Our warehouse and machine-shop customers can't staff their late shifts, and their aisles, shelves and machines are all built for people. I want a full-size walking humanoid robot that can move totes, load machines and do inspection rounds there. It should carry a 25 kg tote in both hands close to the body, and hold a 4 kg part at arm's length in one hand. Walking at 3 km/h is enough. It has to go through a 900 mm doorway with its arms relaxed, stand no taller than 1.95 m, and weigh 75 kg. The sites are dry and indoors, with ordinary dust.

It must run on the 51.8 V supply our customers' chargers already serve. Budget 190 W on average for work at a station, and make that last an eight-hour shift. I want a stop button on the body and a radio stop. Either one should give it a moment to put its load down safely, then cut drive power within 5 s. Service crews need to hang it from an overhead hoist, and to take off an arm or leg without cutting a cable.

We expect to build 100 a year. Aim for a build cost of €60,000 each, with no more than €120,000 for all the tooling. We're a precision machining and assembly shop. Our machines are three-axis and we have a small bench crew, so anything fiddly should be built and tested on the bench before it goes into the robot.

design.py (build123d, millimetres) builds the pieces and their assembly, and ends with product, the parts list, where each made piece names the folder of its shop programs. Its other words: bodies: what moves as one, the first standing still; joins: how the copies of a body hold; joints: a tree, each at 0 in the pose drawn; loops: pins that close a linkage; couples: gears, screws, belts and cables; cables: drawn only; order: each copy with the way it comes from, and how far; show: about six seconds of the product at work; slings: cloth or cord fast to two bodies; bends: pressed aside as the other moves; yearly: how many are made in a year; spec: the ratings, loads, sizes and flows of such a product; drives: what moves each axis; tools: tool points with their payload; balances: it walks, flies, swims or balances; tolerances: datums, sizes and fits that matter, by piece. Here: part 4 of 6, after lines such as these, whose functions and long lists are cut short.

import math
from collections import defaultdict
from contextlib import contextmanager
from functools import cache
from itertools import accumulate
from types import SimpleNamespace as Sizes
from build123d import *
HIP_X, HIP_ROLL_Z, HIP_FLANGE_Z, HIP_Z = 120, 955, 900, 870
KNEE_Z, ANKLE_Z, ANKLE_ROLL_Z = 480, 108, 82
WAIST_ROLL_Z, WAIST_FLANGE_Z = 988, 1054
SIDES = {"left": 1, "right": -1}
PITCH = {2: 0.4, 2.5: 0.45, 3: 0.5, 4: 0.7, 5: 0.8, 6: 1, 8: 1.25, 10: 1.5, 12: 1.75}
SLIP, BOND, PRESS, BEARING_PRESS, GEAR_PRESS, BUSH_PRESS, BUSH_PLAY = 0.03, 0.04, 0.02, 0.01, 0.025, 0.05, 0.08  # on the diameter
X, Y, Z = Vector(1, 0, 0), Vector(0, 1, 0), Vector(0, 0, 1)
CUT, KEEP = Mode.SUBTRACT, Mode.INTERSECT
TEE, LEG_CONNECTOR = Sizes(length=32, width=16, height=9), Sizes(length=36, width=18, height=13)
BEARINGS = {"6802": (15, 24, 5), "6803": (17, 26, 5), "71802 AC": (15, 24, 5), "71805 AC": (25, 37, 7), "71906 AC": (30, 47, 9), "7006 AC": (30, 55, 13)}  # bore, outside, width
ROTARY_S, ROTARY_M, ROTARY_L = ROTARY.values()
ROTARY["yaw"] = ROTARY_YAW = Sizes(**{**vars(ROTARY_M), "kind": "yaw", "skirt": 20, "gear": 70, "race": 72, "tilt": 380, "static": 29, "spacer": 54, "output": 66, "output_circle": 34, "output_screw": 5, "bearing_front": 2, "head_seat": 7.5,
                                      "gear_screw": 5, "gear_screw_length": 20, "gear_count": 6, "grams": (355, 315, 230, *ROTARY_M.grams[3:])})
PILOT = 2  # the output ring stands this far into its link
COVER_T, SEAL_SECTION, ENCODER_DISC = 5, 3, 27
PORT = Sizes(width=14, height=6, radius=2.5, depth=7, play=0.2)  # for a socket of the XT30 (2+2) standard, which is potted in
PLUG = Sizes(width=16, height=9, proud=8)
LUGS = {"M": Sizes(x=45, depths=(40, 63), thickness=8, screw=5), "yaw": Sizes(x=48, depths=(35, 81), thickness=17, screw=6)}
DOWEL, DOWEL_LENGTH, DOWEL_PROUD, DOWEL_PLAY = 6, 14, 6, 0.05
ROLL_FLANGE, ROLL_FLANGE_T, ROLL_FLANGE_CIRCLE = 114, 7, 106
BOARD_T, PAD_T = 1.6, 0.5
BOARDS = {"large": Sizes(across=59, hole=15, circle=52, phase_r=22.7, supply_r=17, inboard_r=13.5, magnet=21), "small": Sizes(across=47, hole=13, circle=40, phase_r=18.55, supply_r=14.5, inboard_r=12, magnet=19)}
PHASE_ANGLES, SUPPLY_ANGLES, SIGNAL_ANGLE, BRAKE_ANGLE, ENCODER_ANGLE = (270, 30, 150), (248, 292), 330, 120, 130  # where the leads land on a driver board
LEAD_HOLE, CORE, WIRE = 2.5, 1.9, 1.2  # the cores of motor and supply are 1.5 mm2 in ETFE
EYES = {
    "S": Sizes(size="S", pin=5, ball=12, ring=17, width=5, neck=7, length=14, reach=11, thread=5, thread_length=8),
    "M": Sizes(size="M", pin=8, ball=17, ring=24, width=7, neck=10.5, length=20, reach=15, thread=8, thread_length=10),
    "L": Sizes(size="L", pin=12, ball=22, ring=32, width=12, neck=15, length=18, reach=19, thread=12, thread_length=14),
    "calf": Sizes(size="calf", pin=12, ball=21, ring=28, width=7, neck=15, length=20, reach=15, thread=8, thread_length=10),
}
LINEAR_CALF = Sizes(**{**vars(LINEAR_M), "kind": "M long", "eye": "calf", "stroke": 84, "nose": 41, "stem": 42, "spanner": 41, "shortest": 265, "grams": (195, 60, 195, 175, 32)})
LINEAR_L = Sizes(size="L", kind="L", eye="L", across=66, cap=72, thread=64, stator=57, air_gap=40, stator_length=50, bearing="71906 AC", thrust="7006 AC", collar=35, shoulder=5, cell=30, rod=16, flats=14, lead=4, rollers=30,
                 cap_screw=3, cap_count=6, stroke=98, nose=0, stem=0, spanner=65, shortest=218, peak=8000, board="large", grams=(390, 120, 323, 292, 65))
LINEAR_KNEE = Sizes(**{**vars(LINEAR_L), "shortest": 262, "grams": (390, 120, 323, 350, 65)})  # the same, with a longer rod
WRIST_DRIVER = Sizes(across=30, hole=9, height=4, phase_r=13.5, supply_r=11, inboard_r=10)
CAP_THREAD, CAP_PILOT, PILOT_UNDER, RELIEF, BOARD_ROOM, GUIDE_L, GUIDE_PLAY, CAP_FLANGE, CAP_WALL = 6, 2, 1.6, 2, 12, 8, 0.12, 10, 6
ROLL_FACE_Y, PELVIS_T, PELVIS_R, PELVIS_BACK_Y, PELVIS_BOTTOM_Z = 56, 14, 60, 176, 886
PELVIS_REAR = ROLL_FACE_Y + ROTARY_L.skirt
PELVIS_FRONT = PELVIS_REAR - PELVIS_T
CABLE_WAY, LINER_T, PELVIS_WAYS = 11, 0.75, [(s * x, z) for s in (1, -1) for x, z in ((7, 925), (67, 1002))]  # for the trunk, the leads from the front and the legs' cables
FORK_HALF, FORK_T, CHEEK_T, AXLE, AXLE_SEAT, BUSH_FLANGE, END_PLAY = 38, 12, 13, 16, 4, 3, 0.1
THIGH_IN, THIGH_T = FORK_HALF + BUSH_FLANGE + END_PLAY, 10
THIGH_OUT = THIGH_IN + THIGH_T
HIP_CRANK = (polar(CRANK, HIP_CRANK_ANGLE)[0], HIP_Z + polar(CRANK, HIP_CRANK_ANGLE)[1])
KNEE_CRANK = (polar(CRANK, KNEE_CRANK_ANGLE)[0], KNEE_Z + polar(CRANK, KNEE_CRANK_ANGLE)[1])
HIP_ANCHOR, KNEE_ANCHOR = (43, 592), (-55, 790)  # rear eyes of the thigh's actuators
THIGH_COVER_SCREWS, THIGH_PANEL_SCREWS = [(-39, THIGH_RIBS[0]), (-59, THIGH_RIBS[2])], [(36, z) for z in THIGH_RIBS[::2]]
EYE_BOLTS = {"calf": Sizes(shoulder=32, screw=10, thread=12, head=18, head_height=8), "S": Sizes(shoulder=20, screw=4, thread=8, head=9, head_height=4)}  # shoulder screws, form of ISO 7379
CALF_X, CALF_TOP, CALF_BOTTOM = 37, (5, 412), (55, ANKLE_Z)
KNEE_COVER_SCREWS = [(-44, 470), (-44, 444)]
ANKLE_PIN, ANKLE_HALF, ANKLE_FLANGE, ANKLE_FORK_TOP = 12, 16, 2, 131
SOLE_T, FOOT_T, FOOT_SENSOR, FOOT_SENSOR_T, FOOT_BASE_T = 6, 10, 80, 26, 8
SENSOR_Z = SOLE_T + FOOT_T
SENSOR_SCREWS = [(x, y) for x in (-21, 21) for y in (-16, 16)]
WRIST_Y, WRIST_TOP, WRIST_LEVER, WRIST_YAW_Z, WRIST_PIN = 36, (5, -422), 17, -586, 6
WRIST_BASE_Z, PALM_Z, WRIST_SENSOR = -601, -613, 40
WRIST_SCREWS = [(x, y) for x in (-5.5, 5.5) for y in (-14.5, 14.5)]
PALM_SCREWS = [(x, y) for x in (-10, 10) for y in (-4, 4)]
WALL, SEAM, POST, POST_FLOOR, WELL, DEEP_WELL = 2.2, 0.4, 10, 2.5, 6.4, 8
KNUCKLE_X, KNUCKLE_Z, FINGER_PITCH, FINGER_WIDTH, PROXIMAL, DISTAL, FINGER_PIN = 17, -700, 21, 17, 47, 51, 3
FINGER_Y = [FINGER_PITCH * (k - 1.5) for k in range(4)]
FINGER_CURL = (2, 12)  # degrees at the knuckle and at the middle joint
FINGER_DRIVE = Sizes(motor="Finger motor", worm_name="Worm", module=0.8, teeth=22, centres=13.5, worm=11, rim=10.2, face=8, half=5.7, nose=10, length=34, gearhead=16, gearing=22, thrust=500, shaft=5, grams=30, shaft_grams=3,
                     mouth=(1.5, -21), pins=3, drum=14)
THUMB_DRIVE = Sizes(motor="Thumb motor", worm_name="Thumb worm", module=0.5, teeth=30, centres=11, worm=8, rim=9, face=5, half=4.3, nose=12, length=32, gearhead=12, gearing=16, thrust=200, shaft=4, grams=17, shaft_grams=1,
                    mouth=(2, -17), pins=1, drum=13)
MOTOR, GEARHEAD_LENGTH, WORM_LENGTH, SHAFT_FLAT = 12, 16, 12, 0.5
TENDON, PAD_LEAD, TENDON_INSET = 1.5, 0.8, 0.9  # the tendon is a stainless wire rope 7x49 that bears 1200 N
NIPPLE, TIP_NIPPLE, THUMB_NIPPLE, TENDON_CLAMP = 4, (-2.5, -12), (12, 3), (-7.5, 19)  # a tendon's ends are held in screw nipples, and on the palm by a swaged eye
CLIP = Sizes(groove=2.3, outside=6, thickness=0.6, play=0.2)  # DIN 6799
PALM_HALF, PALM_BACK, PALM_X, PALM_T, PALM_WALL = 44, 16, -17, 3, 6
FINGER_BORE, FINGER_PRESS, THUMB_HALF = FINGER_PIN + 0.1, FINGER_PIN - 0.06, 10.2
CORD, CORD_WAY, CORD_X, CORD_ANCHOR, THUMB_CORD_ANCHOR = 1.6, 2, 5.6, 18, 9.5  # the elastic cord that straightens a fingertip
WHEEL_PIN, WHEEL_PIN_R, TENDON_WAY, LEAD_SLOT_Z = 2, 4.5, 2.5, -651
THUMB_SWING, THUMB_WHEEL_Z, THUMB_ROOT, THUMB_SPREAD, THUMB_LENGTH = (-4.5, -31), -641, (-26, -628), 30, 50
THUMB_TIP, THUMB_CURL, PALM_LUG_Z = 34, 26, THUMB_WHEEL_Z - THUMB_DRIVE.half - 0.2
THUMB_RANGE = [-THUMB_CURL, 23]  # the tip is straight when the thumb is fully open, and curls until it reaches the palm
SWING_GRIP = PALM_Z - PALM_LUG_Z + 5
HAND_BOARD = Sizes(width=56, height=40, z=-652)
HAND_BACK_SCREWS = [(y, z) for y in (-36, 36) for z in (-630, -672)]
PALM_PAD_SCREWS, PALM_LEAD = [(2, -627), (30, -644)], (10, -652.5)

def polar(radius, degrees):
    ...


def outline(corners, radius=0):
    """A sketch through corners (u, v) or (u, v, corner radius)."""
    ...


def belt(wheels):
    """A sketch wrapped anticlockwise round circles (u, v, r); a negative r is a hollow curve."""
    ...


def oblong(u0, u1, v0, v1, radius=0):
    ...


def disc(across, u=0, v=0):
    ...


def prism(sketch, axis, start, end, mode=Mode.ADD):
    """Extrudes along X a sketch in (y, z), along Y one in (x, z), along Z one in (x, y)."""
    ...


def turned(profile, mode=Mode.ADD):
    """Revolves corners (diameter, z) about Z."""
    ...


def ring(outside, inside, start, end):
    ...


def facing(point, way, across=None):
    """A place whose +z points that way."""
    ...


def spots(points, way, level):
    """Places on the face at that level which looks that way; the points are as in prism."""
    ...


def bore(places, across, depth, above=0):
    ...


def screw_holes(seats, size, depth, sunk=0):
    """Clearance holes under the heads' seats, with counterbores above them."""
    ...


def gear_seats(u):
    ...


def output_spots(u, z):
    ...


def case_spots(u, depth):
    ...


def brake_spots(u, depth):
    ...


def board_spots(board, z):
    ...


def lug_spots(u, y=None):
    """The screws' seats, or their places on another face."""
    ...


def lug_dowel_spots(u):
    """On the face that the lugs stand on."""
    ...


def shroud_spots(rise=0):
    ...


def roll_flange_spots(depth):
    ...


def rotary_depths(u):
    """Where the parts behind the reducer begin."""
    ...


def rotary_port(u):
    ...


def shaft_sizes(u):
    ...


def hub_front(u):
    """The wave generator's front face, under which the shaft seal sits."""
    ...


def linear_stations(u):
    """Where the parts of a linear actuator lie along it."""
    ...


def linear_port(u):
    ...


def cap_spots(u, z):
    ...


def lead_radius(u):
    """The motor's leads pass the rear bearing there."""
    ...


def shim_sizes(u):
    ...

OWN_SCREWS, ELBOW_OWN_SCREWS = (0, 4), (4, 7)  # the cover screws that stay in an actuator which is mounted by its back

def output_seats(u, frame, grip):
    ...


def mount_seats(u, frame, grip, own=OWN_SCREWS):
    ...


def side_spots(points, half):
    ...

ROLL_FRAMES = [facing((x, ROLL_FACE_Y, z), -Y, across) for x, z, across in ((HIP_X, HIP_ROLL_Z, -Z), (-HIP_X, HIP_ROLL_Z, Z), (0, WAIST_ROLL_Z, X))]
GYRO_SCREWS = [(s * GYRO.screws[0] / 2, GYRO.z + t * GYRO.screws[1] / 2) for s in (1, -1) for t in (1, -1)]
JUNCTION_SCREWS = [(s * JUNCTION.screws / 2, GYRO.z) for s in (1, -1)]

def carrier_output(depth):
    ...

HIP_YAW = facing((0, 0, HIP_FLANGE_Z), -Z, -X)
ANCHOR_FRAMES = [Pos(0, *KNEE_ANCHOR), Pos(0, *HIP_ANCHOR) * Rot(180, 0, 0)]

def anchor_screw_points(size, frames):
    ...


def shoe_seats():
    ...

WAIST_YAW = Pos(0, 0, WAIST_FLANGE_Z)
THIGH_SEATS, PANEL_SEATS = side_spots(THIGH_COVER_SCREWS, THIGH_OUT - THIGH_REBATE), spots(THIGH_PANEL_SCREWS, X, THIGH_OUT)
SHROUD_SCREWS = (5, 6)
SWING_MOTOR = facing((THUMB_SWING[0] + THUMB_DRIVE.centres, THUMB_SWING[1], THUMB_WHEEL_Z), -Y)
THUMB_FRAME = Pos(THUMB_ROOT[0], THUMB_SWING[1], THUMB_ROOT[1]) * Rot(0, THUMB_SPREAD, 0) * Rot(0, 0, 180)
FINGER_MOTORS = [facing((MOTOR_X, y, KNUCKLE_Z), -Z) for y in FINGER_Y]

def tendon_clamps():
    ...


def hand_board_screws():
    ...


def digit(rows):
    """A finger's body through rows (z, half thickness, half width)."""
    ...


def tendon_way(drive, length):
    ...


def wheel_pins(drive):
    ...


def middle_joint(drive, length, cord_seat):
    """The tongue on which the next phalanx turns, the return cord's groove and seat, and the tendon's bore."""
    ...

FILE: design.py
def make_distal_phalanx(length=DISTAL):
    half = FINGER_WIDTH / 2
    with BuildPart() as phalanx:
        add(digit([(-length, 2.5, 3.5), (4 - length, 5.5, 6.2), (12 - length, 8, 8), (-14, 8.4, half), (0, 7.3, half - 0.1)]))
        prism(disc(15), Y, -half, half)
        prism(outline([(-12, 10), (12, 10), (12, -8), (-4, -8), (-12, -14)]), Y, -4.2, 4.2, CUT)
        prism(oblong(-12, -5.45, 8 - length, -15), Y, -12, 12, CUT)
        prism(oblong(-12, -5.45, -16, -8), Y, -TENDON_WAY / 2, TENDON_WAY / 2, CUT)
        prism(oblong(-6, TIP_NIPPLE[0], TIP_NIPPLE[1] - 1, -8), Y, -TENDON_WAY / 2, TENDON_WAY / 2, CUT)
        bore(spots([TIP_NIPPLE], Y, half), NIPPLE, half + 4)
        bore(spots([(CORD_X, 0)], Z, 0), CORD_WAY, CORD_ANCHOR)
        bore(spots([(0, 0)], Y, half), FINGER_PRESS, 2 * half)
    return phalanx.part


def make_tactile_pad(length=DISTAL):
    with BuildPart() as pad:
        prism(oblong(-6.5, 6.5, 8.3 - length, -15.3, 3), X, -8.8, -5.5)
        fillet(pad.faces().sort_by(Axis.X)[0].edges(), 2)
    return pad.part


def make_palm_pad():
    with BuildPart() as pad:
        prism(oblong(-7, 23, -659, -637, 4), X, PALM_X - 1.5, PALM_X)
    return pad.part


def make_thumb_base():
    """It swings on an upright pin and carries the fixed wheel of the thumb's bending drive."""
    x, top, low = THUMB_SWING[0] - THUMB_ROOT[0], PALM_Z - PALM_WALL - 0.2 - THUMB_ROOT[1], THUMB_WHEEL_Z + THUMB_DRIVE.half + 0.05 - THUMB_ROOT[1]
    slot, tendon = THUMB_DRIVE.half + END_PLAY, THUMB_DRIVE.half - TENDON_INSET
    half = slot + 2.1
    with BuildPart() as base:
        prism(disc(12, x, 0), Z, low, top)
        prism(belt([(0, 0, 6.5), (x, low, 0), (x, 7, 0)]), Y, -half, half)
        prism(disc(2 * THUMB_DRIVE.rim), Y, -slot, slot, CUT)
        bore(spots([THUMB_NIPPLE], Y, half), NIPPLE, 2 * half)
        for s in SIDES.values():
            prism(outline([(6, 9), (6, 4.5), (THUMB_NIPPLE[0], THUMB_NIPPLE[1] - 1), (THUMB_NIPPLE[0], 9)]), Y, s * (tendon - 1), s * slot, CUT)
        bore(spots([(x, 0)], Z, top), FINGER_BORE, top - low)
        bore(spots([(0, 0)], Y, half), FINGER_BORE, 2 * half)
        bore(spots([(WHEEL_PIN_R, 0)], Y, half), WHEEL_PIN + BOND, 2 * half)
        bore(spots([(x - WHEEL_PIN_R, 0)], Z, top), WHEEL_PIN + BOND, top - low)
    return base.part


def make_thumb_metacarpal():
    """In its own frame it bends toward -x like a finger; its motor lies on the other side."""
    d, half = THUMB_DRIVE, THUMB_HALF
    slot = d.half + END_PLAY + 2.5
    with BuildPart() as thumb:
        add(digit([(-THUMB_LENGTH, 6.8, FINGER_WIDTH / 2), (-28, 9, half), (0, 7, half - 0.1)]))
        prism(belt([(d.centres, 2, 6), (0, 0, 7.5), (0, -34, 6), (d.centres, -41, 7.8), (d.centres, -14, 7.8)]), Y, -half + 0.6, half - 0.6)
        prism(outline([(-14, 12), (d.centres + 4, 12), (d.centres + 4, -d.nose), (-4, -d.nose), (-14, -22)]), Y, -slot, slot, CUT)
        bore([Pos(d.centres, 0, 12)], MOTOR + 0.1, 12 + d.nose + d.length)
        bore(spots([(d.centres, 4 - d.nose - d.length)], Y, half), 3, 2 * half)
        prism(oblong(d.mouth[0] - TENDON_WAY / 2, d.centres, d.mouth[1], -d.nose), Y, -3, 3, CUT)  # the tendon and the pad's lead come together here
        middle_joint(d, THUMB_LENGTH + 4, THUMB_CORD_ANCHOR)
        bore(spots([(0, 0)], Y, half), FINGER_PRESS, 2 * half)
    return thumb.part


def make_hand_motor(d):
    """Drawn behind its worm, whose middle is the origin."""
    with BuildPart() as motor:
        turned(ring(MOTOR, 0, -d.nose - d.length, -d.nose))
        turned(ring(d.gearhead, 0, -d.nose - GEARHEAD_LENGTH, -d.nose))
        bore([Pos(0, 0, -d.nose)], d.shaft + 0.1, 6)
    return motor.part


def make_hand_motor_shaft(d):
    with BuildPart() as shaft:
        turned(ring(d.shaft - BOND, 0, -d.nose - 5.9, WORM_LENGTH / 2))
        prism(oblong((d.shaft - BOND) / 2 - SHAFT_FLAT, 3, -3, 3), Z, -WORM_LENGTH / 2, WORM_LENGTH / 2, CUT)
    return shaft.part


def make_worm(d):
    with BuildPart() as worm:
        prism(disc(d.worm) - (disc(d.shaft) & oblong(-3, d.shaft / 2 - SHAFT_FLAT, -3, 3)), Z, -WORM_LENGTH / 2, WORM_LENGTH / 2)
    return worm.part


def make_worm_wheel(d):
    """It lies about Y; pins parallel to its axis key it."""
    with BuildPart() as wheel:
        revolve(oblong(0, d.rim, -d.face / 2, d.face / 2) - disc(d.worm + 0.2, d.centres, 0), Axis.Y)
        for s in SIDES.values():
            prism(disc(d.drum), Y, s * d.face / 2, s * d.half)
        bore(spots([(0, 0)], Y, d.half), FINGER_PIN + BOND, 2 * d.half)
        bore(spots(wheel_pins(d), Y, d.half), WHEEL_PIN, 2 * d.half)
    return wheel.part


def make_hand_controller():
    b = HAND_BOARD
    with BuildPart() as board:
        prism(oblong(-b.width / 2, b.width / 2, b.z - b.height / 2, b.z + b.height / 2, 3), X, PALM_BACK, PALM_BACK + 3)
        prism(oblong(6 - b.width / 2, b.width / 2 - 6, b.z - b.height / 2 + 2, b.z + b.height / 2 - 2, 2), X, PALM_BACK, PALM_BACK + 9)
        screw_holes(spots(hand_board_screws(), X, PALM_BACK + 3), 2, 3)
    return board.part


# ---------------------------------------------------------------- The parts list, kept while the robot is put together

PIECES, PLACES, BODIES = {}, defaultdict(list), defaultdict(list, pelvis=[])
JOINS, JOINTS, LOOPS, COUPLES, DRIVES, CABLES, SLINGS, BENDS, TOOLS = ([] for _ in range(9))
PLUGS, CONNECTORS = {}, {}
ORDER = [[]]
YELLOW, BLACK, GRAPHITE = "#ffc21a paint", "#1c1c1e paint", "#2b2b2e anodised aluminium"
STEEL, BRONZE = {"material": "bearing steel 100Cr6", "finish": "steel"}, {"material": "phosphor bronze", "finish": "bronze"}


def listed(v):
    return [round(c, 9) + 0 for c in v]


def point(frame, *local):
    return listed((frame * Pos(*local)).position)


def way(frame, local):
    return listed((frame * Pos(local)).position - frame.position)


def made(name, material, finish, **more):
    PIECES[name] = {"folder": name.lower().replace(" ", "_"), "material": material, "finish": finish, **more}
    return name


def bought(name, sold_as, **more):
    PIECES[name] = {"bought": sold_as, **more}
    return name


def thread(male, size, start, end, pitch=None):
    return {"male": male, "d": size, "pitch": pitch or PITCH[size], "from": listed(start), "to": listed(end)}


def copy_of(piece, place, body):
    PLACES[piece].append(place)
    name = f"{piece}-{len(PLACES[piece])}"
    BODIES[body].append(name)
    return name


def step(names, come=None, travel=0):
    ORDER[-1].append({"put": names, "from": listed(come), "travel": travel} if come else {"put": names})


def put(piece, place, body, come=None, travel=0):
    step([name := copy_of(piece, place, body)], come, travel)
    return name


@contextmanager
def aside(name, come=None, travel=0):
    """What is put inside this block is built on the bench, then fitted as one."""
    ORDER.append([])
    yield
    steps = ORDER.pop()
    ORDER[-1].append({"group": name, "steps": steps})
    step(["@" + name], come, travel)


def join(how, first, *others):
    JOINS.extend([first, other, how] for other in others)


def screws(size, length, frame, seats, body, head="Cap", travel=0):
    standard = {"Cap": "ISO4762", "Button": "ISO7380", "Countersunk": "ISO10642"}[head]
    piece = bought(f"{head} screw M{size}x{length}, thread lock", f"{standard} M{size}x{length}", finish="steel" if head == "Countersunk" else "blackened steel")
    for k, seat in enumerate(seats):
        name, come = copy_of(piece, frame * seat, body), way(frame * seat, Z)
        if k and ORDER[-1][-1]["from"] == come:
            ORDER[-1][-1]["put"].append(name)
        else:
            step([name], come, travel or length + 2)


def bearing(number, place, shaft_body, housing_body, come, travel):
    sold_as = f"BEARING {number}" if number.isdigit() else "angular contact ball bearing {} {}x{}x{}".format(number, *BEARINGS[number])
    inner = copy_of(bought(f"Bearing {number} inner ring", sold_as, **STEEL), place, shaft_body)
    outer = copy_of(bought(f"Bearing {number} outer ring", sold_as, **STEEL), place, housing_body)
    step([inner, outer], come, travel)
    return inner, outer


def joint(name, on, moves, frame, axis, span=None, kind="hinge", **more):
    JOINTS.append({"name": name, "type": kind, "on": on, "moves": moves, "at": point(frame, 0, 0, 0), "axis": listed(axis), **({"range": span} if span else {}), **more})


def stations(body, frame, s, *points):
    """Points (x, y, z) or (x, y, z, heading) of a cable on one body, mirrored for the right side."""
    return [[body, point(frame, s * x, y, z), *[way(frame, Vector(s * h.X, h.Y, h.Z)) for h in heading]] for x, y, z, *heading in points]


def cable(across, *runs, finish="black rubber"):
    CABLES.append({"d": across, "finish": finish, "through": [station for run in runs for station in run]})


def copies(piece, shape):
    return [place * shape for place in PLACES[piece]]


ENCODER_RING = "two-pole magnet ring for a 14 bit encoder, sintered NdFeB"
MOTOR_ENCODER = "inductive absolute kit encoder, 17 bit, SSI, 3.3 V"  # it has no magnet, and doesn't disturb the output's
NUT_ENCODER = "absolute multi-turn kit encoder, 14 bit a turn, with self-powered turn counter, SSI, 3.3 V"  # it counts on while the robot is off


def driver(board, frame, body):
    """A driver board, screwed down on its thermal pad."""
    up = way(frame, Z)
    put(made(f"Thermal pad {board}", "silicone", "grey rubber"), frame, body, up, 30)
    put(made(f"Driver board {board}", "FR4", "green"), frame * Pos(0, 0, PAD_T), body, up, 30)
    screws(2.5, 6, frame, board_spots(board, PAD_T + BOARD_T), body)


def plug_in(name, place, lead, holder, body):
    """lead: the side on which the lead leaves, in degrees from the place's +y."""
    sold_as = "keyed socket XT30 (2+2) with angled plug, 2 x 60 V 15 A (30 A peak) and 2 contacts for CAN FD"
    join("glue", holder, put(bought("Angle plug", sold_as, grams=4, finish="black plastic"), place, body, way(place, Z), PORT.depth + 2))
    PLUGS[name] = stations(body, place * Rot(0, 0, lead), 1, (0, (PLUG.width if lead % 180 else PLUG.height) / 2, PLUG.proud / 2, Y))


def winding(radius, height, start, end):
    """Points of a lead that lies round the inside of an actuator, between two angles."""
    count = round(abs(end - start) / 45)
    return [(*polar(radius, start + (end - start) * k / count), height) for k in range(count + 1)]


def driver_leads(b, frame, body, motor, supply, *others):
    """The wires to a driver board whose top is the frame's z = 0. motor: radius and height of the stator's end, the height at which its leads come free, and that at which they lie.
    Each lead from the case goes two thirds of the way round, or all of it, before it lands: the cover is held 50 off, and tipped open, while they are soldered and plugged."""
    on = lambda *points: stations(body, frame, 1, *points)
    radius, end, free, level = motor
    for angle in PHASE_ANGLES:
        slack = [(*polar(radius + (b.phase_r - radius) * on_by / 240, angle + on_by), level) for on_by in range(30, 240, 45)]
        cable(CORE, on((*polar(radius, angle), end, -Z), (*polar(radius, angle), free, -Z), *slack, (*polar(b.phase_r, angle + 240), 0)), finish="yellow rubber")
    for lead, angle, finish in zip(supply, SUPPLY_ANGLES, ("red rubber", "black rubber")):
        cable(CORE, on(*lead, (*polar(b.supply_r, angle), 0, -Z)), finish=finish)
    for lead in others:
        cable(WIRE, on(*lead))

def rotary_actuator(name, u, frame, fixed, output, axis, span, speed, come=None, travel=0, lugs=False, own_screws=(0, 2, 4, 6), turn=0, lead=0):
    """Builds one rotary actuator on the bench and brings it to its place. Each bearing is pressed into its seat first, by its outer ring, and is then backed on its inner ring to take the shaft.
    The motor follows on a shim sleeve that keeps its air gap, and is drawn out when the adhesive has set.
    The wave generator is pressed on while the shaft's bare tail stands on an anvil, so the bearings take none of the force; brake and motor encoder follow the reducer."""
    size, kind, d, s, rotor_body = u.size, u.kind, rotary_depths(u), shaft_sizes(u), f"{name} rotor"
    front, rear, width = way(frame, Z), way(frame, -Z), BEARINGS[u.bearing][2]
    g_inner, g_outer, g_spline, g_flex, g_wave, g_stator, g_rotor, g_brake = u.grams
    motor = f"frameless servo motor {u.stator} x {u.housing_end - 3 - u.stator_front}, 48 V"
    rollers = f"full-complement crossed roller bearing, C0 {u.static} kN" if u.static else "crossed roller bearing"
    reducer = f"strain wave reducer size {u.gear_size}, {u.ratio}:1, with sealed {rollers}, roller circle {u.race}, for {u.tilt} N m of tilt"
    lip_seal = {"sold_as": f"lip seal {u.tube}x{u.tube + 2 * SEAL_SECTION}x{SEAL_SECTION}", "material": "rubber NBR", "finish": "black rubber"}
    brake = f"spring-applied brake {u.brake_torque} N m, 48 V, 6 W to lift and 1.5 W to hold"
    taps = [thread(False, u.output_screw, p.position, p.position - Z * u.bearing_end) for p in output_spots(u, PILOT)]
    with aside(f"{name} actuator", come, travel):
        housing = put(made(f"Rotary housing {kind}{' with lugs' * lugs}", "aluminium 7075-T6", GRAPHITE), frame, fixed)
        first = bearing(u.bearing, frame * Pos(0, 0, -d.front_bearing - width), rotor_body, fixed, rear, 45)
        shaft = put(made(f"Rotor shaft {size}", "alloy steel 42CrMo4", "steel"), frame, rotor_body, rear, u.length)
        stator = copy_of(bought(f"Rotary motor stator {size}", motor, grams=g_stator, finish="copper"), frame, fixed)
        step([stator, rotor := copy_of(bought(f"Rotary motor rotor {size}", motor, grams=g_rotor, finish="steel"), frame, rotor_body)], rear, 50)
        with aside(f"{name} rear case", rear, 30):
            case = put(made(f"Rear case {size}", "aluminium 6061-T6", GRAPHITE), frame, fixed)
            second = bearing(u.bearing, frame * Pos(0, 0, -d.rear_bearing - width), rotor_body, fixed, front, 10)
        wave = put(bought(f"Wave generator {kind}", reducer, grams=g_wave, finish="steel"), frame, rotor_body, front, 35)
        lip = put(bought(f"Shaft seal {u.tube}", **lip_seal), frame * Pos(0, 0, hub_front(u)), rotor_body, front, 20)
        inner = copy_of(bought(f"Crossed roller bearing inner ring {kind}", reducer, grams=g_inner, finish="steel", threads=taps), frame * Rot(0, 0, turn), output)
        outer = copy_of(bought(f"Crossed roller bearing outer ring {kind}", reducer, grams=g_outer, finish="blackened steel"), frame, fixed)
        spline = copy_of(bought(f"Circular spline {kind}", reducer, grams=g_spline, finish="blackened steel"), frame, fixed)
        flex = copy_of(bought(f"Flexspline {kind}", reducer, grams=g_flex, finish="steel"), frame, output)
        step([inner, outer, spline, flex], front, 35)
        screws(u.gear_screw, u.gear_screw_length, frame, gear_seats(u), fixed)
        disc_ = copy_of(bought(f"Brake disc {size}", brake, grams=10, finish="steel"), frame, rotor_body)
        step([coil := copy_of(bought(f"Brake body {size}", brake, grams=g_brake, finish="blackened steel"), frame, fixed), disc_], rear, 30)
        screws(3, 8, frame, brake_spots(u, d.brake + 2), fixed)
        code = copy_of(bought(f"Motor encoder ring {s.journal}", MOTOR_ENCODER, grams=1, finish="green"), frame * Pos(0, 0, -d.motor_ring), rotor_body)
        head = copy_of(bought(f"Motor encoder head {s.journal}", MOTOR_ENCODER, grams=2, finish="green"), frame * Pos(0, 0, -d.brake - u.brake_width), fixed)
        step([code, head], rear, 20)
        plug_in(name, frame * rotary_port(u), lead, case, fixed)
        tube = put(made(f"Cable tube {size}", "aluminium 6061-T6", GRAPHITE), frame, output, rear, u.length)
        output_ring = put(bought(f"Output encoder ring {u.tube}", ENCODER_RING, grams=4.5, finish="dark grey"), frame * Pos(0, 0, -d.output_ring), output, rear, 15)
        with aside(f"{name} cover", rear, 15):
            lid = put(made(f"Rotary cover {size}", "aluminium 6061-T6", GRAPHITE), frame, fixed)
            seal = put(bought(f"Cover seal {u.tube}", **lip_seal), frame * Pos(0, 0, -d.floor), fixed, front, 8)
            driver(u.board, frame * Pos(0, 0, -d.floor), fixed)
        screws(3, u.case_screw_length, frame, [case_spots(u, u.length)[k] for k in own_screws], fixed)
    b, top = BOARDS[u.board], d.floor - PAD_T - BOARD_T
    behind_brake = top - d.brake - u.brake_width
    phases, level, socket = u.brake_circle / 2, behind_brake - 1.3, (PORT.depth - u.across / 2, top - d.port, Y)
    supply = [[(-2.5, *socket), *winding(phases + 2.3, level, 240, -75)], [(2.5, *socket), *winding(phases - 2.2, level, 305, 620)]]
    can_lead = [(5.5, *socket), *winding(phases - 3.8, level, 325, 655), (*polar(b.inboard_r, SIGNAL_ANGLE), 3)]
    brake_lead = [(*polar(u.brake / 2 - 1.5, BRAKE_ANGLE), behind_brake, -Z), *winding(phases - 5.1, level, BRAKE_ANGLE + 25, BRAKE_ANGLE + 335), (*polar(b.across / 2 - 5, BRAKE_ANGLE), 0)]
    encoder_lead = [(*polar(ENCODER_DISC / 2, ENCODER_ANGLE), behind_brake - 2.6, -Z), *winding(ENCODER_DISC / 2 + 2.5, 4.5, ENCODER_ANGLE + 25, ENCODER_ANGLE + 335), (*polar(ENCODER_DISC / 2 + 1, ENCODER_ANGLE), 3)]
    driver_leads(b, frame * Pos(0, 0, -top), fixed, (phases, top - u.housing_end + 3, behind_brake, 3.6), supply, can_lead, brake_lead, encoder_lead)
    join("glue", shaft, rotor, disc_, code)
    join("glue", coil, head)
    join("press", shaft, first[0], second[0], wave)
    join("glue", housing, stator)
    join("press", housing, first[1])
    join("press", case, second[1])
    join("glue", tube, inner, output_ring)
    join("press", wave, lip)
    join("press", lid, seal)
    joint(name, fixed, output, frame, axis, span)
    joint(rotor_body, fixed, rotor_body, frame, axis)
    COUPLES.append({"follows": rotor_body, "drive": name, "ratio": -u.ratio, "between": [wave, flex], "unit": True})
    DRIVES.append({"joint": name, "by": [stator, rotor], "rated": u.rated, "peak": u.peak, "speed": speed, "brake": True})


def linear_actuator(name, u, rear_eye, rod_eye, pin, anchor, lever, come=None, travel=0, balls=False, port=0, lead=0):
    """Builds one roller screw actuator between two points, in the same way as a rotary one, but the rotor is bonded on first, from the nut's tail. pin is the direction of its eyes' pins. Gives its motor."""
    kind, size, s, eye = u.kind, u.size, linear_stations(u), EYES[u.eye]
    along = Vector(rod_eye) - Vector(rear_eye)
    frame = facing(rear_eye, along.normalized(), pin)
    out, front, rear = along.length - u.shortest, way(frame, Z), way(frame, -Z)
    case_body, rod_body, nut_body = f"{name} actuator", f"{name} rod", f"{name} nut"
    g_stator, g_rotor, g_nut, g_rod, g_cell = u.grams
    motor = f"frameless servo motor {u.stator} x {u.stator_length}, 48 V"
    screw_set = f"inverted planetary roller screw {u.rod} x {u.lead}, stroke {u.stroke}, rod with two flats"
    rod_end = f"rod end M{eye.thread}, bore {eye.pin}, with wide-angle ball and shank cut to {eye.thread_length}, thread lock"
    fine = lambda male, size, z0, z1: thread(male, size, (0, 0, z0), (0, 0, z1), 1)
    first_turn, last_turn = s.tube_end - CAP_PILOT, s.tube_end - CAP_PILOT - CAP_THREAD
    tip, cell_end = u.shortest - eye.reach - u.stem, eye.reach + eye.thread_length

    def fit_eye(stem, place, body, ball_body, come):
        long, sold_as = " long" * bool(stem), rod_end + ", with a long hexagon stem" * bool(stem)
        piece = bought(f"Rod eye {u.eye}{long}", sold_as, **STEEL, threads=[thread(True, eye.thread, (0, 0, eye.reach + stem), (0, 0, cell_end + stem))])
        step([copy_of(piece, place, body), copy_of(bought(f"Rod eye ball {u.eye}{long}", sold_as, **STEEL), place, ball_body)], come, eye.thread_length + 2)

    far, capped = frame * Pos(0, 0, along.length) * Rot(180, 0, 0), frame * Rot(0, 0, port)
    with aside(f"{name} unit", come, travel):
        housing = put(made(f"Linear housing {kind}", "aluminium 7075-T6", GRAPHITE, threads=[fine(True, u.thread, first_turn, last_turn)]), capped, case_body)
        first = bearing(u.bearing, frame * Pos(0, 0, s.rear_bearing), nut_body, case_body, front, s.tube_end - s.tube)
        nut = copy_of(bought(f"Roller screw nut {kind}", screw_set, grams=g_nut, finish="steel"), frame, nut_body)
        rod = copy_of(bought(f"Roller screw rod {u.rod}x{u.shortest:.0f}", screw_set, grams=g_rod, finish="steel", threads=[thread(False, eye.thread, (0, 0, tip), (0, 0, tip - eye.thread_length - 2))]), frame * Pos(0, 0, out), rod_body)
        with aside(f"{name} screw", front, s.tube_end):
            step([nut, rod])
            rotor = put(bought(f"Linear motor rotor {size}", motor, grams=g_rotor, finish="steel"), frame * Pos(0, 0, s.stator), nut_body, rear, s.stator + u.stator_length - s.nut)
        stator = put(bought(f"Linear motor stator {size}", motor, grams=g_stator, finish="copper"), frame * Pos(0, 0, s.stator), case_body, front, along.length - s.stator)
        second = bearing(u.thrust, frame * Pos(0, 0, s.tube_end), nut_body, case_body, front, along.length - s.tube_end)
        shim = bought(f"Preload shim {size}", "ground bearing shim {:g} x {:g}, chosen to measure in steps of 0.01".format(*shim_sizes(u)), material="spring steel", finish="steel")
        put(shim, frame * Pos(0, 0, s.nut_end), case_body, front, along.length - s.tube_end)
        encoder = copy_of(bought(f"Nut encoder ring {size}", NUT_ENCODER, grams=2, finish="dark grey"), frame * Pos(0, 0, s.nut + 2), nut_body)
        counter = copy_of(bought(f"Nut encoder head {size}", NUT_ENCODER, grams=5, finish="green"), frame * Pos(0, 0, s.nut), case_body)
        step([encoder, counter], rear, 10)
        with aside(f"{name} front cap", front, along.length - s.tube_end + 15):
            cap = put(made(f"Front cap {kind}", "aluminium 7075-T6", GRAPHITE, threads=[fine(False, u.thread, first_turn - RELIEF, last_turn - 1.7)]), frame, case_body)
            bush = put(bought(f"Guide bush {size}", f"flanged plain bearing {u.rod}x{u.rod + 4}x{GUIDE_L}, PTFE lined, bore with two flats, with wiper", **BRONZE), frame * Pos(0, 0, s.end), case_body, front, 12)
        with aside(f"{name} rear cap", rear, 15):
            back = put(made(f"Rear cap {size}", "aluminium 7075-T6", GRAPHITE, threads=[fine(False, u.cell, eye.reach, s.floor)]), capped, case_body)
            cell_threads = [fine(True, u.cell, eye.reach, cell_end), thread(False, eye.thread, (0, 0, eye.reach), (0, 0, cell_end + 0.6))]
            put(bought(f"Load cell {size}", f"push-pull load cell {u.peak} N, with amplifier for 3.3 V", grams=g_cell, finish="steel", threads=cell_threads), frame, case_body, rear, 20)
            if u.board:
                driver(u.board, capped * Pos(0, 0, s.floor), case_body)
            else:
                join("glue", back, put(bought("Wrist driver", "servo drive module 48 V 3 A, potted", grams=8, finish="green"), frame * Pos(0, 0, s.floor), case_body, front, 25))
            plug_in(name, capped * linear_port(u), lead, back, case_body)
        screws(u.cap_screw, 20, capped, cap_spots(u, s.floor - 2), case_body)
        # Both eyes are shimmed square to their pins; they, the load cell and the front cap go in with thread lock. The shims are not drawn
        fit_eye(0, frame, case_body, anchor, rear)
        fit_eye(u.stem, far, rod_body, lever, front)
    b, top = (BOARDS[u.board], s.floor + PAD_T + BOARD_T) if u.board else (WRIST_DRIVER, s.floor + WRIST_DRIVER.height)
    cell_lead = [(*polar(b.hole / 2 - 1, SIGNAL_ANGLE), cell_end + 0.6 - top, Z), (*polar(b.hole / 2 - 0.5, SIGNAL_ANGLE), 2), (*polar(b.inboard_r, SIGNAL_ANGLE), 3 if u.board else 0)]
    # Socket and load cell sit in the rear cap with the driver: only the motor's and the encoder's leads cross to the housing
    socket, level, head = (PORT.depth - u.cap / 2, s.floor + BOARD_ROOM / 2 - top, Y), s.nut - top - 1.2, BEARINGS[u.bearing][1] / 2 + 0.5
    can_lead = [(5.5, *socket), (*polar(b.inboard_r, SIGNAL_ANGLE), 3 if u.board else 0)]
    encoder_lead = [(*polar(head, ENCODER_ANGLE), level), *winding(u.cap / 2 - CAP_WALL - 0.8, level, ENCODER_ANGLE - 30, ENCODER_ANGLE - 315),
                    (*polar(head + 1, ENCODER_ANGLE + 15), level - 3.2), (*polar(b.inboard_r + 1, ENCODER_ANGLE), 2 if u.board else 0)]
    driver_leads(b, capped * Pos(0, 0, top), case_body, (lead_radius(u), s.stator - top, s.nut - top, 3.6 if u.board else 1.4), [[(x, *socket)] for x in (-2.5, 2.5)], can_lead, cell_lead, encoder_lead)
    join("glue", nut, rotor, encoder)
    join("press", nut, first[0], second[0])
    join("glue", housing, stator, counter)
    join("press", housing, first[1])
    join("glue", cap, second[1])
    join("press", cap, bush)
    joint(f"{name} eye", anchor, case_body, frame, front if balls else pin, kind="ball" if balls else "hinge")
    joint(f"{name} stroke", case_body, rod_body, frame * Pos(0, 0, s.end), front, [round(-out, 2), round(u.stroke - out, 2)], "slide")
    joint(nut_body, case_body, nut_body, frame * Pos(0, 0, s.stator), front)
    LOOPS.append({"between": [rod_body, lever], "at": listed(rod_eye), "axis": listed(pin), **({"type": "ball"} if balls else {})})
    COUPLES.append({"follows": nut_body, "drive": f"{name} stroke", "ratio": -360 / u.lead, "between": [nut, rod], "unit": True})
    return [stator, rotor]


ORIGIN = Pos(0, 0, 0)
MOULDED, PRINTED, HARD, AXLE_STEEL = "PC-ABS", "PA12", "aluminium 7075-T6", "alloy steel 42CrMo4"


def cover(name, finish, frame, body, come, travel, seats, material=PRINTED, deep=0):
    """A cover on its posts or tabs. Its screws' thread lock is a dry nylon patch to DIN 267-28, as an anaerobic one would crack PC-ABS."""
    name = put(made(name, material, finish), frame, body, come, travel)
    screws(3, 8, frame, [p * Pos(0, 0, POST_FLOOR) for p in seats], body, "Button", deep)
    return name


def on_output(u, frame, grip, length, body):
    screws(u.output_screw, length, ORIGIN, output_seats(u, frame, grip), body)


def on_mount(u, frame, grip, body, own=OWN_SCREWS):
    screws(3, 45 if u is ROTARY_S else 50, ORIGIN, mount_seats(u, frame, grip, own), body)


def bushes(inside, outside, length, flange, frame, places, link, body):
    piece = bought(f"Bush {inside}x{outside}", f"flanged sintered bronze bearing {inside}x{outside}x{length + flange}", **BRONZE)
    join("press", link, *[put(piece, frame * p, body, way(frame * p, Z), length + 2) for p in places])


def dowel(across, length, place, link, body, travel=None, how="press"):
    """A pin, put in from the side that its place faces; those that carry a pivot in metal are hardened."""
    piece = bought(f"Pin {across}x{length}", f"hardened dowel pin ISO 8734 {across} m6 x {length}", **STEEL) if across >= WRIST_PIN else bought(f"Pin {across}x{length}", f"ISO2338 {across}x{length}")
    name = put(piece, place * Pos(0, 0, -length / 2), body, way(place, Z), travel or length + 10)
    join(how, link, name)
    return name


def locate(faces, link, body):
    """Two dowels that stand out of a face."""
    for face in faces:
        dowel(DOWEL, DOWEL_LENGTH, face * Pos(0, 0, DOWEL_PROUD - DOWEL_LENGTH / 2), link, body, DOWEL_LENGTH)


def hinge_pin(grip, seat, body):
    """A headed pin that slides through its bores dry, and the clip that keeps it."""
    pin = put(bought(f"Hinge pin {FINGER_PIN}x{grip:.0f}", f"headed pin {FINGER_PIN} h8, hardened, with a groove for DIN 6799, grip {grip:.0f}", **STEEL), seat, body, way(seat, Z), grip + 5)
    join("snap", pin, put(bought("E-clip", f"DIN6799 {CLIP.groove}", finish="blackened steel", flexible=True), seat * Pos(0, 0, -grip - CLIP.play - CLIP.thickness), body, way(seat, -X), 8))


def eye_bolt(size, seat, body):
    e, b = EYES[size], EYE_BOLTS[size]
    piece = bought(f"Shoulder screw {size}, thread lock", f"shoulder screw {e.pin} x {b.shoulder}, M{b.screw}, 12.9", material="alloy steel 42CrMo4", finish="steel",
                   threads=[thread(True, b.screw, (0, 0, -b.shoulder), (0, 0, -b.shoulder - b.thread))])
    put(piece, seat * Pos(0, 0, e.length), body, way(seat, Z), b.shoulder + b.thread + 2)


def liners(holder, places, length, body, across=CABLE_WAY):
    """Soft sleeves in the holes through which cables pass a plate."""
    name = f"Cable grommet {length}" if across == CABLE_WAY else "Wide cable grommet"
    piece = bought(name, f"silicone sleeve {across} x {across - 2 * LINER_T}, cut to {length}", material="silicone", finish="black rubber")
    join("glue", holder, *[put(piece, p * Pos(0, 0, -length / 2), body, way(p, Z), length + 3) for p in places])


def connector(name, c, place, holder, body, come, travel):
    """A limb's cable parts here. The place's +x points along the cable, away from the torso; a tee has two ports on the side of the torso."""
    piece, sold_as, grams = ("Harness tee", "three-way connector, 2 x 60 V 15 A and CAN FD", 7) if c is TEE else ("Leg connector", "in-line connector, 2 x 60 V 30 A and CAN FD", 16)
    join("glue", holder, put(bought(piece, f"{sold_as}, keyed and latching, with removable crimp contacts and a bonded base", grams=grams, finish="black plastic"), place, body, come, travel))
    beside = c.width / 4 * (c is TEE)
    CONNECTORS[name] = Sizes(**{port: stations(body, place, 1, (x * c.length / 2, y, c.height / 2, X)) for port, x, y in (("left", -1, beside), ("right", -1, -beside), ("out", 1, 0))})


def sided(s, place):
    """The place of a piece that is symmetric about its own y = 0, on the left or on the right."""
    p, flip = Plane(place), lambda v: Vector(s * v.X, v.Y, v.Z)
    return Plane(flip(p.origin), x_dir=flip(p.x_dir), z_dir=flip(p.z_dir)).location


def yaw_shroud(frame, body):
    put(made("Yaw shroud", PRINTED, BLACK), frame, body, -Y, 80)
    screws(3, 40, frame, [case_spots(ROTARY_M, ROTARY_M.length + POST_FLOOR)[k] for k in SHROUD_SCREWS], body)
    screws(3, 8, frame, shroud_spots(POST_FLOOR), body, "Button")


def fit_pelvis():
    liners(put(made("Pelvis frame", HARD, "#47474a anodised aluminium"), ORIGIN, "pelvis"), spots(PELVIS_WAYS, Y, PELVIS_REAR), PELVIS_T, "pelvis")
    # Ranges are each joint's own: with its neighbours at rest, a leg rolled out meets the hanging hand, and a turned arm the chest
    axes = [("left hip roll", "left hip carrier", -Y, [-30, 45], 180), ("right hip roll", "right hip carrier", Y, [-30, 45], 180), ("waist roll", "waist carrier", Y, [-15, 15], 120)]
    for frame, (name, body, axis, span, speed) in zip(ROLL_FRAMES, axes):
        rotary_actuator(name, ROTARY_L, frame, "pelvis", body, axis, span, speed, Y, 30)
        screws(4, 16, frame, roll_flange_spots(ROTARY_L.skirt + ROLL_FLANGE_T), "pelvis")
    yaws = [("Hip carrier", Pos(s * HIP_X, 0, 0) * HIP_YAW, HIP_ROLL_Z - HIP_FLANGE_Z) for s in SIDES.values()] + [("Waist carrier", WAIST_YAW, WAIST_FLANGE_Z - WAIST_ROLL_Z)]
    for (piece, frame, depth), (_, body, *_) in zip(yaws, axes):
        with aside(f"{body} with dowels", -Y, 10):
            locate([frame * p for p in lug_dowel_spots(ROTARY_YAW)], put(made(piece, HARD, GRAPHITE), frame, body), body)
        on_output(ROTARY_L, frame * carrier_output(depth), 5.5, 16, body)
    put(bought("Gyroscope", "inertial measurement unit, nine axes, 24 V 1 W", grams=30, finish="#47474a anodised aluminium"), ORIGIN, "pelvis", -Y, 10)
    screws(2.5, 12, ORIGIN, spots(GYRO_SCREWS, -Y, PELVIS_FRONT - 6), "pelvis")
    put(bought("Hip junction", "power and CAN FD junction, two circuits of 60 V 30 A, a 15 A fuse for each roll drive and for the waist's yaw, 24 V for the gyroscope, eight keyed ports, 1 W", grams=110, finish="black plastic"), ORIGIN, "pelvis", Y, 10)
    screws(3, 12, ORIGIN, spots(JUNCTION_SCREWS, Y, PELVIS_REAR + 6), "pelvis", travel=35)


def fit_foot(side, leg):
    foot, cross, base = f"{side} foot", f"{side} ankle cross", SENSOR_Z + FOOT_SENSOR_T
    plate = put(made("Foot plate", HARD, GRAPHITE), leg, foot)
    taps = [thread(False, 5, (*p, 0), (*p, FOOT_SENSOR_T)) for p in SENSOR_SCREWS]
    put(bought("Ankle force sensor", "six-axis force and torque sensor 4000 N, 300 N m, 12 to 60 V, CAN FD with 120 ohm terminator", grams=260, finish="aluminium", threads=taps), leg * Pos(0, 0, SENSOR_Z), foot, Z, 5)
    screws(5, 20, leg, spots(SENSOR_SCREWS, -Z, SOLE_T), foot, "Countersunk")
    join("glue", plate, put(made("Sole", "rubber NR", "black rubber"), leg, foot, -Z, 5))
    heel = put(made("Heel bracket", HARD, GRAPHITE), leg, foot, Z, 5)
    screws(5, 16, leg, spots(SENSOR_SCREWS, Z, base + FOOT_BASE_T), foot)
    with aside(f"{side} ankle cross", Z, 40):
        block = put(made("Ankle cross", HARD, GRAPHITE), leg, cross)
        places = side_spots([(0, ANKLE_Z)], ANKLE_HALF) + [facing((0, s * ANKLE_HALF, ANKLE_ROLL_Z), Y * s) for s in (1, -1)]
        bushes(ANKLE_PIN, ANKLE_PIN + 4, 10, ANKLE_FLANGE, leg, places, block, cross)
    dowel(ANKLE_PIN, 55, leg * facing((0, 0, ANKLE_ROLL_Z), -Y), heel, foot)
    cover("Shoe", "#2e2e30 paint", leg, foot, Z, 125, shoe_seats(), MOULDED)


def fit_leg(side, s):
    leg, out = Pos(s * HIP_X, 0, 0), X * s
    carrier, fork_body, thigh, shin_body, cross, foot = (f"{side} {n}" for n in ("hip carrier", "hip fork", "thigh", "shin", "ankle cross", "foot"))
    at = lambda y, z, x=0: point(leg, x, y, z)
    plates = {1: "Thigh plate left", -1: "Thigh plate right"}
    axle, anchor_pin = (made(n, AXLE_STEEL, "blackened steel") for n in ("Leg axle", "Thigh anchor pin"))

    def plate(hand):
        with aside(f"{side} {plates[hand].lower()}", X * hand, 30):
            name = put(made(plates[hand], HARD, "#47474a anodised aluminium"), leg, thigh)
            if hand == -s:
                connector(f"{side} leg", LEG_CONNECTOR, leg * facing((hand * THIGH_IN, -9, 779), out, -Z), name, thigh, out, 15)
        screws(6, 16, leg, spots([(0, HIP_Z), (0, KNEE_Z), HIP_ANCHOR, KNEE_ANCHOR], X * hand, hand * THIGH_OUT), thigh, "Countersunk")
        screws(5, 20, leg, spots(anchor_screw_points("L", ANCHOR_FRAMES), X * hand, hand * THIGH_OUT), thigh, "Countersunk")

    with aside(f"{side} leg", -Y, 260):
        rotary_actuator(f"{side} hip yaw", ROTARY_YAW, leg * HIP_YAW, carrier, fork_body, Z * s, [-20, 45], 180, lugs=True, own_screws=(1, 2), lead=180)
        yaw_shroud(leg * HIP_YAW, carrier)
        fork = put(made("Hip fork", HARD, GRAPHITE), leg, fork_body, -Z, 10)
        on_output(ROTARY_YAW, leg * HIP_YAW, FORK_T - PILOT, 20, fork_body)
        bushes(AXLE, AXLE + 6, CHEEK_T, BUSH_FLANGE, leg, side_spots([(0, HIP_Z)], FORK_HALF), fork, fork_body)
        put(axle, leg * facing((0, 0, HIP_Z), X), thigh, out, 100)
        hip_motor = linear_actuator(f"{side} hip pitch", LINEAR_L, at(*HIP_ANCHOR), at(*HIP_CRANK), X, thigh, fork_body, -Z, 60, port=-45 * s)
        dowel(EYES["L"].pin, 50, leg * facing((0, *HIP_CRANK), out), fork, fork_body)
        put(made("Thigh anchor block", HARD, GRAPHITE), leg * ANCHOR_FRAMES[1], thigh, Vector(0, -0.6, -0.8), 50)
        put(anchor_pin, leg * facing((0, *HIP_ANCHOR), X), thigh, out, 100)
        with aside(f"{side} shank", -Y, 140):
            shin = put(made("Shin", HARD, YELLOW), leg, shin_body)
            bushes(AXLE, AXLE + 6, CHEEK_T, BUSH_FLANGE, leg, side_spots([(0, KNEE_Z)], FORK_HALF), shin, shin_body)
            put(axle, leg * facing((0, 0, KNEE_Z), X), thigh, out, 100)
            knee_motor = linear_actuator(f"{side} knee", LINEAR_KNEE, at(*KNEE_ANCHOR), at(*KNEE_CRANK), X, thigh, shin_body, Z, 60, port=-45 * s)
            dowel(EYES["L"].pin, 40, leg * facing((0, *KNEE_CRANK), out), shin, shin_body, 65)
            put("Thigh anchor block", leg * ANCHOR_FRAMES[0], thigh, Vector(0, 0.6, 0.8), 50)
            put(anchor_pin, leg * facing((0, *KNEE_ANCHOR), X), thigh, out, 100)
        plate(-s)
        plate(s)
        with aside(f"{side} foot", -Z, 60):
            fit_foot(side, leg)
        dowel(ANKLE_PIN, 60, leg * facing((0, 0, ANKLE_Z), out), shin, shin_body)
        calves, lug = [], CALF_X - EYES["calf"].length / 2
        for hand, which in ((s, "outer"), (-s, "inner")):
            calves.append(linear_actuator(f"{side} {which} calf", LINEAR_CALF, at(*CALF_TOP, hand * CALF_X), at(*CALF_BOTTOM, hand * CALF_X), X, shin_body, foot, X * hand, 70, balls=True, lead=180))
            eye_bolt("calf", leg * facing((hand * lug, *CALF_TOP), X * hand), shin_body)
            eye_bolt("calf", leg * facing((hand * lug, *CALF_BOTTOM), X * hand), foot)
        cover("Knee cover", YELLOW, leg, shin_body, -Y, 80, side_spots(KNEE_COVER_SCREWS, FORK_HALF))
        cover(f"Thigh cover {side}", YELLOW, leg, thigh, -Y, 130, THIGH_SEATS, MOULDED)
        for hand, name in ((1, "left"), (-1, "right")):
            cover(f"Thigh panel {name}", YELLOW, leg, thigh, X * hand, 20, spots(THIGH_PANEL_SCREWS, X * hand, hand * THIGH_OUT), MOULDED)
    screws(LUGS["yaw"].screw, 30, leg * HIP_YAW, lug_spots(ROTARY_YAW), carrier, travel=110)
    joint(f"{side} hip pitch", fork_body, thigh, leg * Pos(0, 0, HIP_Z), -X, [-30, 85])  # the thigh cover's top would meet the yaw shroud at 88; the screw's stroke ends at 87
    joint(f"{side} knee", thigh, shin_body, leg * Pos(0, 0, KNEE_Z), X, [0, 120])
    joint(f"{side} ankle pitch", shin_body, cross, leg * Pos(0, 0, ANKLE_Z), -X, [-35, 35])
    joint(f"{side} ankle roll", cross, foot, leg * Pos(0, 0, ANKLE_ROLL_Z), Y * s, [-20, 20])
    # A screw's torque follows its lever: 8000 N give 114 to 398 N m at the hip and 160 to 398 at the knee; the figures are rough averages over the range
    DRIVES.extend([{"joint": f"{side} hip pitch", "by": hip_motor, "rated": 150, "peak": 330, "speed": 200},
                   {"joint": f"{side} knee", "by": knee_motor, "rated": 150, "peak": 330, "speed": 250},
                   {"joint": f"{side} ankle pitch", "by": calves[0], "rated": 90, "peak": 200, "speed": 200, "with": f"{side} ankle roll"},
                   {"joint": f"{side} ankle roll", "by": calves[1], "rated": 60, "peak": 130, "speed": 200, "with": f"{side} ankle pitch"}])


def worm_set(d):
    return f"worm reducer set, module {d.module}, {d.teeth}:1, self-locking, hardened worm and aluminium bronze wheel {d.face} wide"


def worm_wheel(d):
    return bought(f"{d.worm_name} wheel", worm_set(d), **BRONZE)


def worm_drive(name, d, frame, holder, fixed, wheel, come=Z):
    """A coreless motor with its worm, bonded into a bore; it turns the joint of that name."""
    motor = f"coreless DC motor {MOTOR} mm, 24 V 4 W, with {d.gearing}:1 gearhead {d.gearhead} mm, thrust bearing {d.thrust} N and encoder"
    shaft_body, back = f"{name} worm", way(frame, Z)
    case = copy_of(bought(d.motor, motor, grams=d.grams, finish="steel"), frame, fixed)
    shaft = copy_of(bought(f"{d.motor} shaft", motor, grams=d.shaft_grams, finish="steel"), frame, shaft_body)
    with aside(f"{name} motor", way(frame, come), 65):
        step([case, shaft])
        worm = put(bought(d.worm_name, worm_set(d), material=AXLE_STEEL, finish="blackened steel"), frame, shaft_body, back, 15)
    join("glue", holder, case)
    join("glue", shaft, worm)
    joint(shaft_body, fixed, shaft_body, frame, back)
    DRIVES.append({"joint": name, "by": [case, shaft], "rated": 0.5, "peak": 1.2, "speed": 90})
    COUPLES.append({"follows": shaft_body, "drive": name, "ratio": d.teeth, "between": [worm, wheel], "unit": True})


def next_copy(piece, later=1):
    return f"{piece}-{len(PLACES[piece]) + later}"

def fingertip(name, root, length, curl, anchor, axis, span, lead, kind="Distal phalanx"):
    """The last phalanx with its tactile pad. A wire rope, fast on the link before the finger, runs over the back of the wheel's drum and crosses to the inner side of the tip:
    it bends the tip as far as the knuckle. An elastic cord over its back straightens it. lead: the way of the pad's lead, from the hand controller to the knuckle."""
    body, frame = f"{name} tip", root * Pos(0, 0, -length) * Rot(0, curl, 0)
    tip = put(made(kind, PRINTED, BLACK), frame, body, way(frame, -Z), 25)
    dowel(FINGER_PIN, 16, frame * facing((0, 0, 0), Y), tip, body)
    pad = bought("Tactile pad" if kind == "Distal phalanx" else "Thumb tactile pad", "tactile sensor array, 25 points", finish="dark grey rubber", grams=2)
    join("glue", tip, put(pad, frame, body, way(frame, -X), 8))
    joint(body, name, body, frame, axis, span)
    COUPLES.append({"follows": body, "drive": name, "ratio": 1, "cable": True})
    finger = kind == "Distal phalanx"
    drive = FINGER_DRIVE if finger else THUMB_DRIVE
    (x0, z0), (x1, z1) = tendon_way(drive, length)
    along = Vector(x1 - x0, 0, z1 - z0).normalized()
    for s, across, finish, end in ((-1, TENDON, "steel", [(-4.8, -8), TIP_NIPPLE]), (1, PAD_LEAD, "black rubber", [(-6.6, -10), (-7, -15.3)])):  # the tendon, and the pad's lead on the other drum
        r, y = (drive.drum + across) / 2, s * (TENDON + PAD_LEAD - across) / 2
        wide, behind_palm = s * (drive.half - TENDON_INSET), PALM_BACK + PAD_LEAD - KNUCKLE_X
        if finger:
            start = [(behind_palm, TENDON_CLAMP[0] + 1.8, TENDON_CLAMP[1]), (behind_palm + 0.6, wide, 13)]
        else:
            x, z = THUMB_NIPPLE
            start = [(Rot(0, THUMB_SPREAD, 0) * Pos(-x, wide, z)).position, (-6, wide, 8.4), (0, wide, r)]
        wrap = [(x, wide, z) for x, z in (polar(r, a) for a in (45, 15, -15))]
        cable(across, lead * (s > 0), stations(anchor, root, 1, *start[s > 0:], *wrap[:2]), stations(name, root, 1, wrap[2], (4.6, 0.95 * wide, -9), (x0, y, z0, along), (x1, y, z1, along)),
              stations(body, frame, 1, (-r, y, -1), *[(x, y, z) for x, z in end]), finish=finish)
    seat = CORD_ANCHOR if finger else THUMB_CORD_ANCHOR
    cable(CORD, stations(name, root, 1, (CORD_X, 0, seat - length, -Z), (CORD_X, 0, 2 - length, -Z)), stations(body, frame, 1, (CORD_X, 0, -2, -Z), (CORD_X, 0, -CORD_ANCHOR, -Z)), finish="grey rubber")


def fit_hand(side, s, arm):
    hand, here, bend = f"{side} hand", lambda place: arm * sided(s, place), Y * s
    palm = put(made(f"Palm frame {side}", HARD, GRAPHITE), arm, hand)
    names = [f"{side} {n} finger" for n in ("index", "middle", "ring", "little")]
    swing, thumb, base_body = f"{side} thumb swing", f"{side} thumb", f"{side} thumb base"
    worm_drive(swing, THUMB_DRIVE, here(SWING_MOTOR), palm, hand, next_copy("Thumb worm wheel", 2), -Z)
    for k, (name, motor) in enumerate(zip(names, FINGER_MOTORS)):
        worm_drive(name, FINGER_DRIVE, here(motor), palm, hand, next_copy("Worm wheel", k + 1))
    for name, y in zip(names, FINGER_Y):
        knuckle = here(Pos(KNUCKLE_X, y, KNUCKLE_Z) * Rot(0, FINGER_CURL[0], 0))
        with aside(name, way(arm, -Z), 30):
            phalanx = put(made("Proximal phalanx", PRINTED, BLACK), knuckle, name)
            join("glue", phalanx, put(worm_wheel(FINGER_DRIVE), knuckle, name, way(knuckle, Z), 26))
            for place in spots(wheel_pins(FINGER_DRIVE), Y, 0):
                dowel(WHEEL_PIN, 16, knuckle * place, phalanx, name, how="glue")
            fingertip(name, knuckle, PROXIMAL, FINGER_CURL[1], hand, bend, [-10, 75], stations(hand, arm, s, (PALM_BACK + 2, 0.75 * y, HAND_BOARD.z - HAND_BOARD.height / 2)))
        joint(name, hand, name, knuckle, bend, [-10, 75])
    hinge_pin(2 * PALM_HALF, arm * facing((s * KNUCKLE_X, PALM_HALF, KNUCKLE_Z), Y, Z), hand)
    screws(2, 4, arm, [sided(s, p) for p in tendon_clamps()], hand)
    flip = lambda seats: [sided(s, p) for p in seats]
    put(made(f"Palm cover {side}", PRINTED, BLACK), arm, hand, way(arm, X * -s), 35)
    screws(3, 6, arm, flip(spots(PALM_PAD_SCREWS, -X, PALM_BACK - PALM_T - POST_FLOOR)), hand, "Button")
    root = here(Pos(THUMB_ROOT[0], THUMB_SWING[1], THUMB_ROOT[1]))
    first, pivot = here(THUMB_FRAME), here(Pos(*THUMB_SWING, THUMB_WHEEL_Z))
    with aside(thumb, way(root, -X), 40):
        base = put(made("Thumb base", PRINTED, BLACK), root, base_body)
        wheel = put(worm_wheel(THUMB_DRIVE), root * Rot(0, -90, 0), base_body, way(root, -X), 25)
        join("glue", base, wheel, put(worm_wheel(THUMB_DRIVE), pivot * Rot(0, 0, 90) * Rot(90, 0, 0), base_body, way(arm, -Z), 10))
        dowel(WHEEL_PIN, 12, root * facing((WHEEL_PIN_R, 0, 0), Y), base, base_body, how="glue")
        dowel(WHEEL_PIN, 16, pivot * facing((-WHEEL_PIN_R, 0, 4.5), -Z), base, base_body, how="glue")
        with aside(f"{thumb} digit", way(first, -Z), 35):
            bone = put(made("Thumb metacarpal", PRINTED, BLACK), first, thumb)
            worm_drive(thumb, THUMB_DRIVE, first * Pos(THUMB_DRIVE.centres, 0, 0), bone, thumb, wheel)
            lead = stations(hand, arm, s, (PALM_BACK, -10.5, LEAD_SLOT_Z, -X), (-3, -10.5, -650.5), (-14, -20, -634)) + stations(base_body, arm, s, (-18, -23, -620), (-17, -33, -620))
            fingertip(thumb, first, THUMB_LENGTH + 4, THUMB_CURL, base_body, -bend, THUMB_RANGE, lead, "Thumb tip")
        dowel(FINGER_PIN, 20, first * facing((0, 0, 0), Y), bone, thumb)
    hinge_pin(SWING_GRIP, here(Pos(*THUMB_SWING, PALM_Z)), hand)
    joint(swing, hand, base_body, pivot, way(arm, Z * s), [-10, 75])
    joint(thumb, base_body, thumb, root, -bend, THUMB_RANGE)
    put(bought(f"Hand controller {side}", "six-channel brushed motor controller with tactile inputs, CAN FD with 120 ohm terminator, 36 to 60 V in, 24 V 30 W and 5 V out", grams=22, finish="green"), arm, hand, way(arm, X * s), 15)
    screws(2, 6, arm, flip(spots(hand_board_screws(), X, PALM_BACK + 3)), hand)
    put(made(f"Hand back {side}", PRINTED, BLACK), arm, hand, way(arm, X * s), 35)
    screws(3, 6, arm, flip(spots(HAND_BACK_SCREWS, X, PALM_BACK + POST_FLOOR)), hand, "Button")
    pad = bought(f"Palm pad {side}", "tactile sensor array, 188 points", finish="dark grey rubber", grams=2)
    join("glue", f"Palm cover {side}-1", put(pad, arm, hand, way(arm, X * -s), 3))
    taps = [thread(False, 4, (*p, 0), (*p, WRIST_BASE_Z - PALM_Z)) for p in WRIST_SCREWS]
    put(bought("Wrist force sensor", "six-axis force and torque sensor 400 N, 25 N m, 5 V", grams=55, finish="#47474a anodised aluminium", threads=taps), arm * Pos(0, 0, PALM_Z), hand, way(arm, Z), 25)
    screws(3, 10, arm, spots(PALM_SCREWS, Z, PALM_Z + 5), hand)
    fork = put(made("Wrist fork", HARD, GRAPHITE), here(ORIGIN), hand, way(arm, Z), 20)
    screws(4, 16, arm, spots(WRIST_SCREWS, Z, WRIST_BASE_Z + 7), hand)
    put(made("Wrist cross", "phosphor bronze", "bronze"), arm, f"{side} wrist cross", way(arm, Z), 30)
    dowel(WRIST_PIN, 26, here(facing((0, 0, WRIST_YAW_Z), -X)), fork, hand)
    # The rated 15 kg hang on four fingers, with the arm down or the elbow close to the body; at arm's length the shoulder sets the limit, 5 kg a hand for good
    TOOLS.append({"on": palm, "at": point(arm, 0, 0, KNUCKLE_Z + 10), "payload_kg": 15})
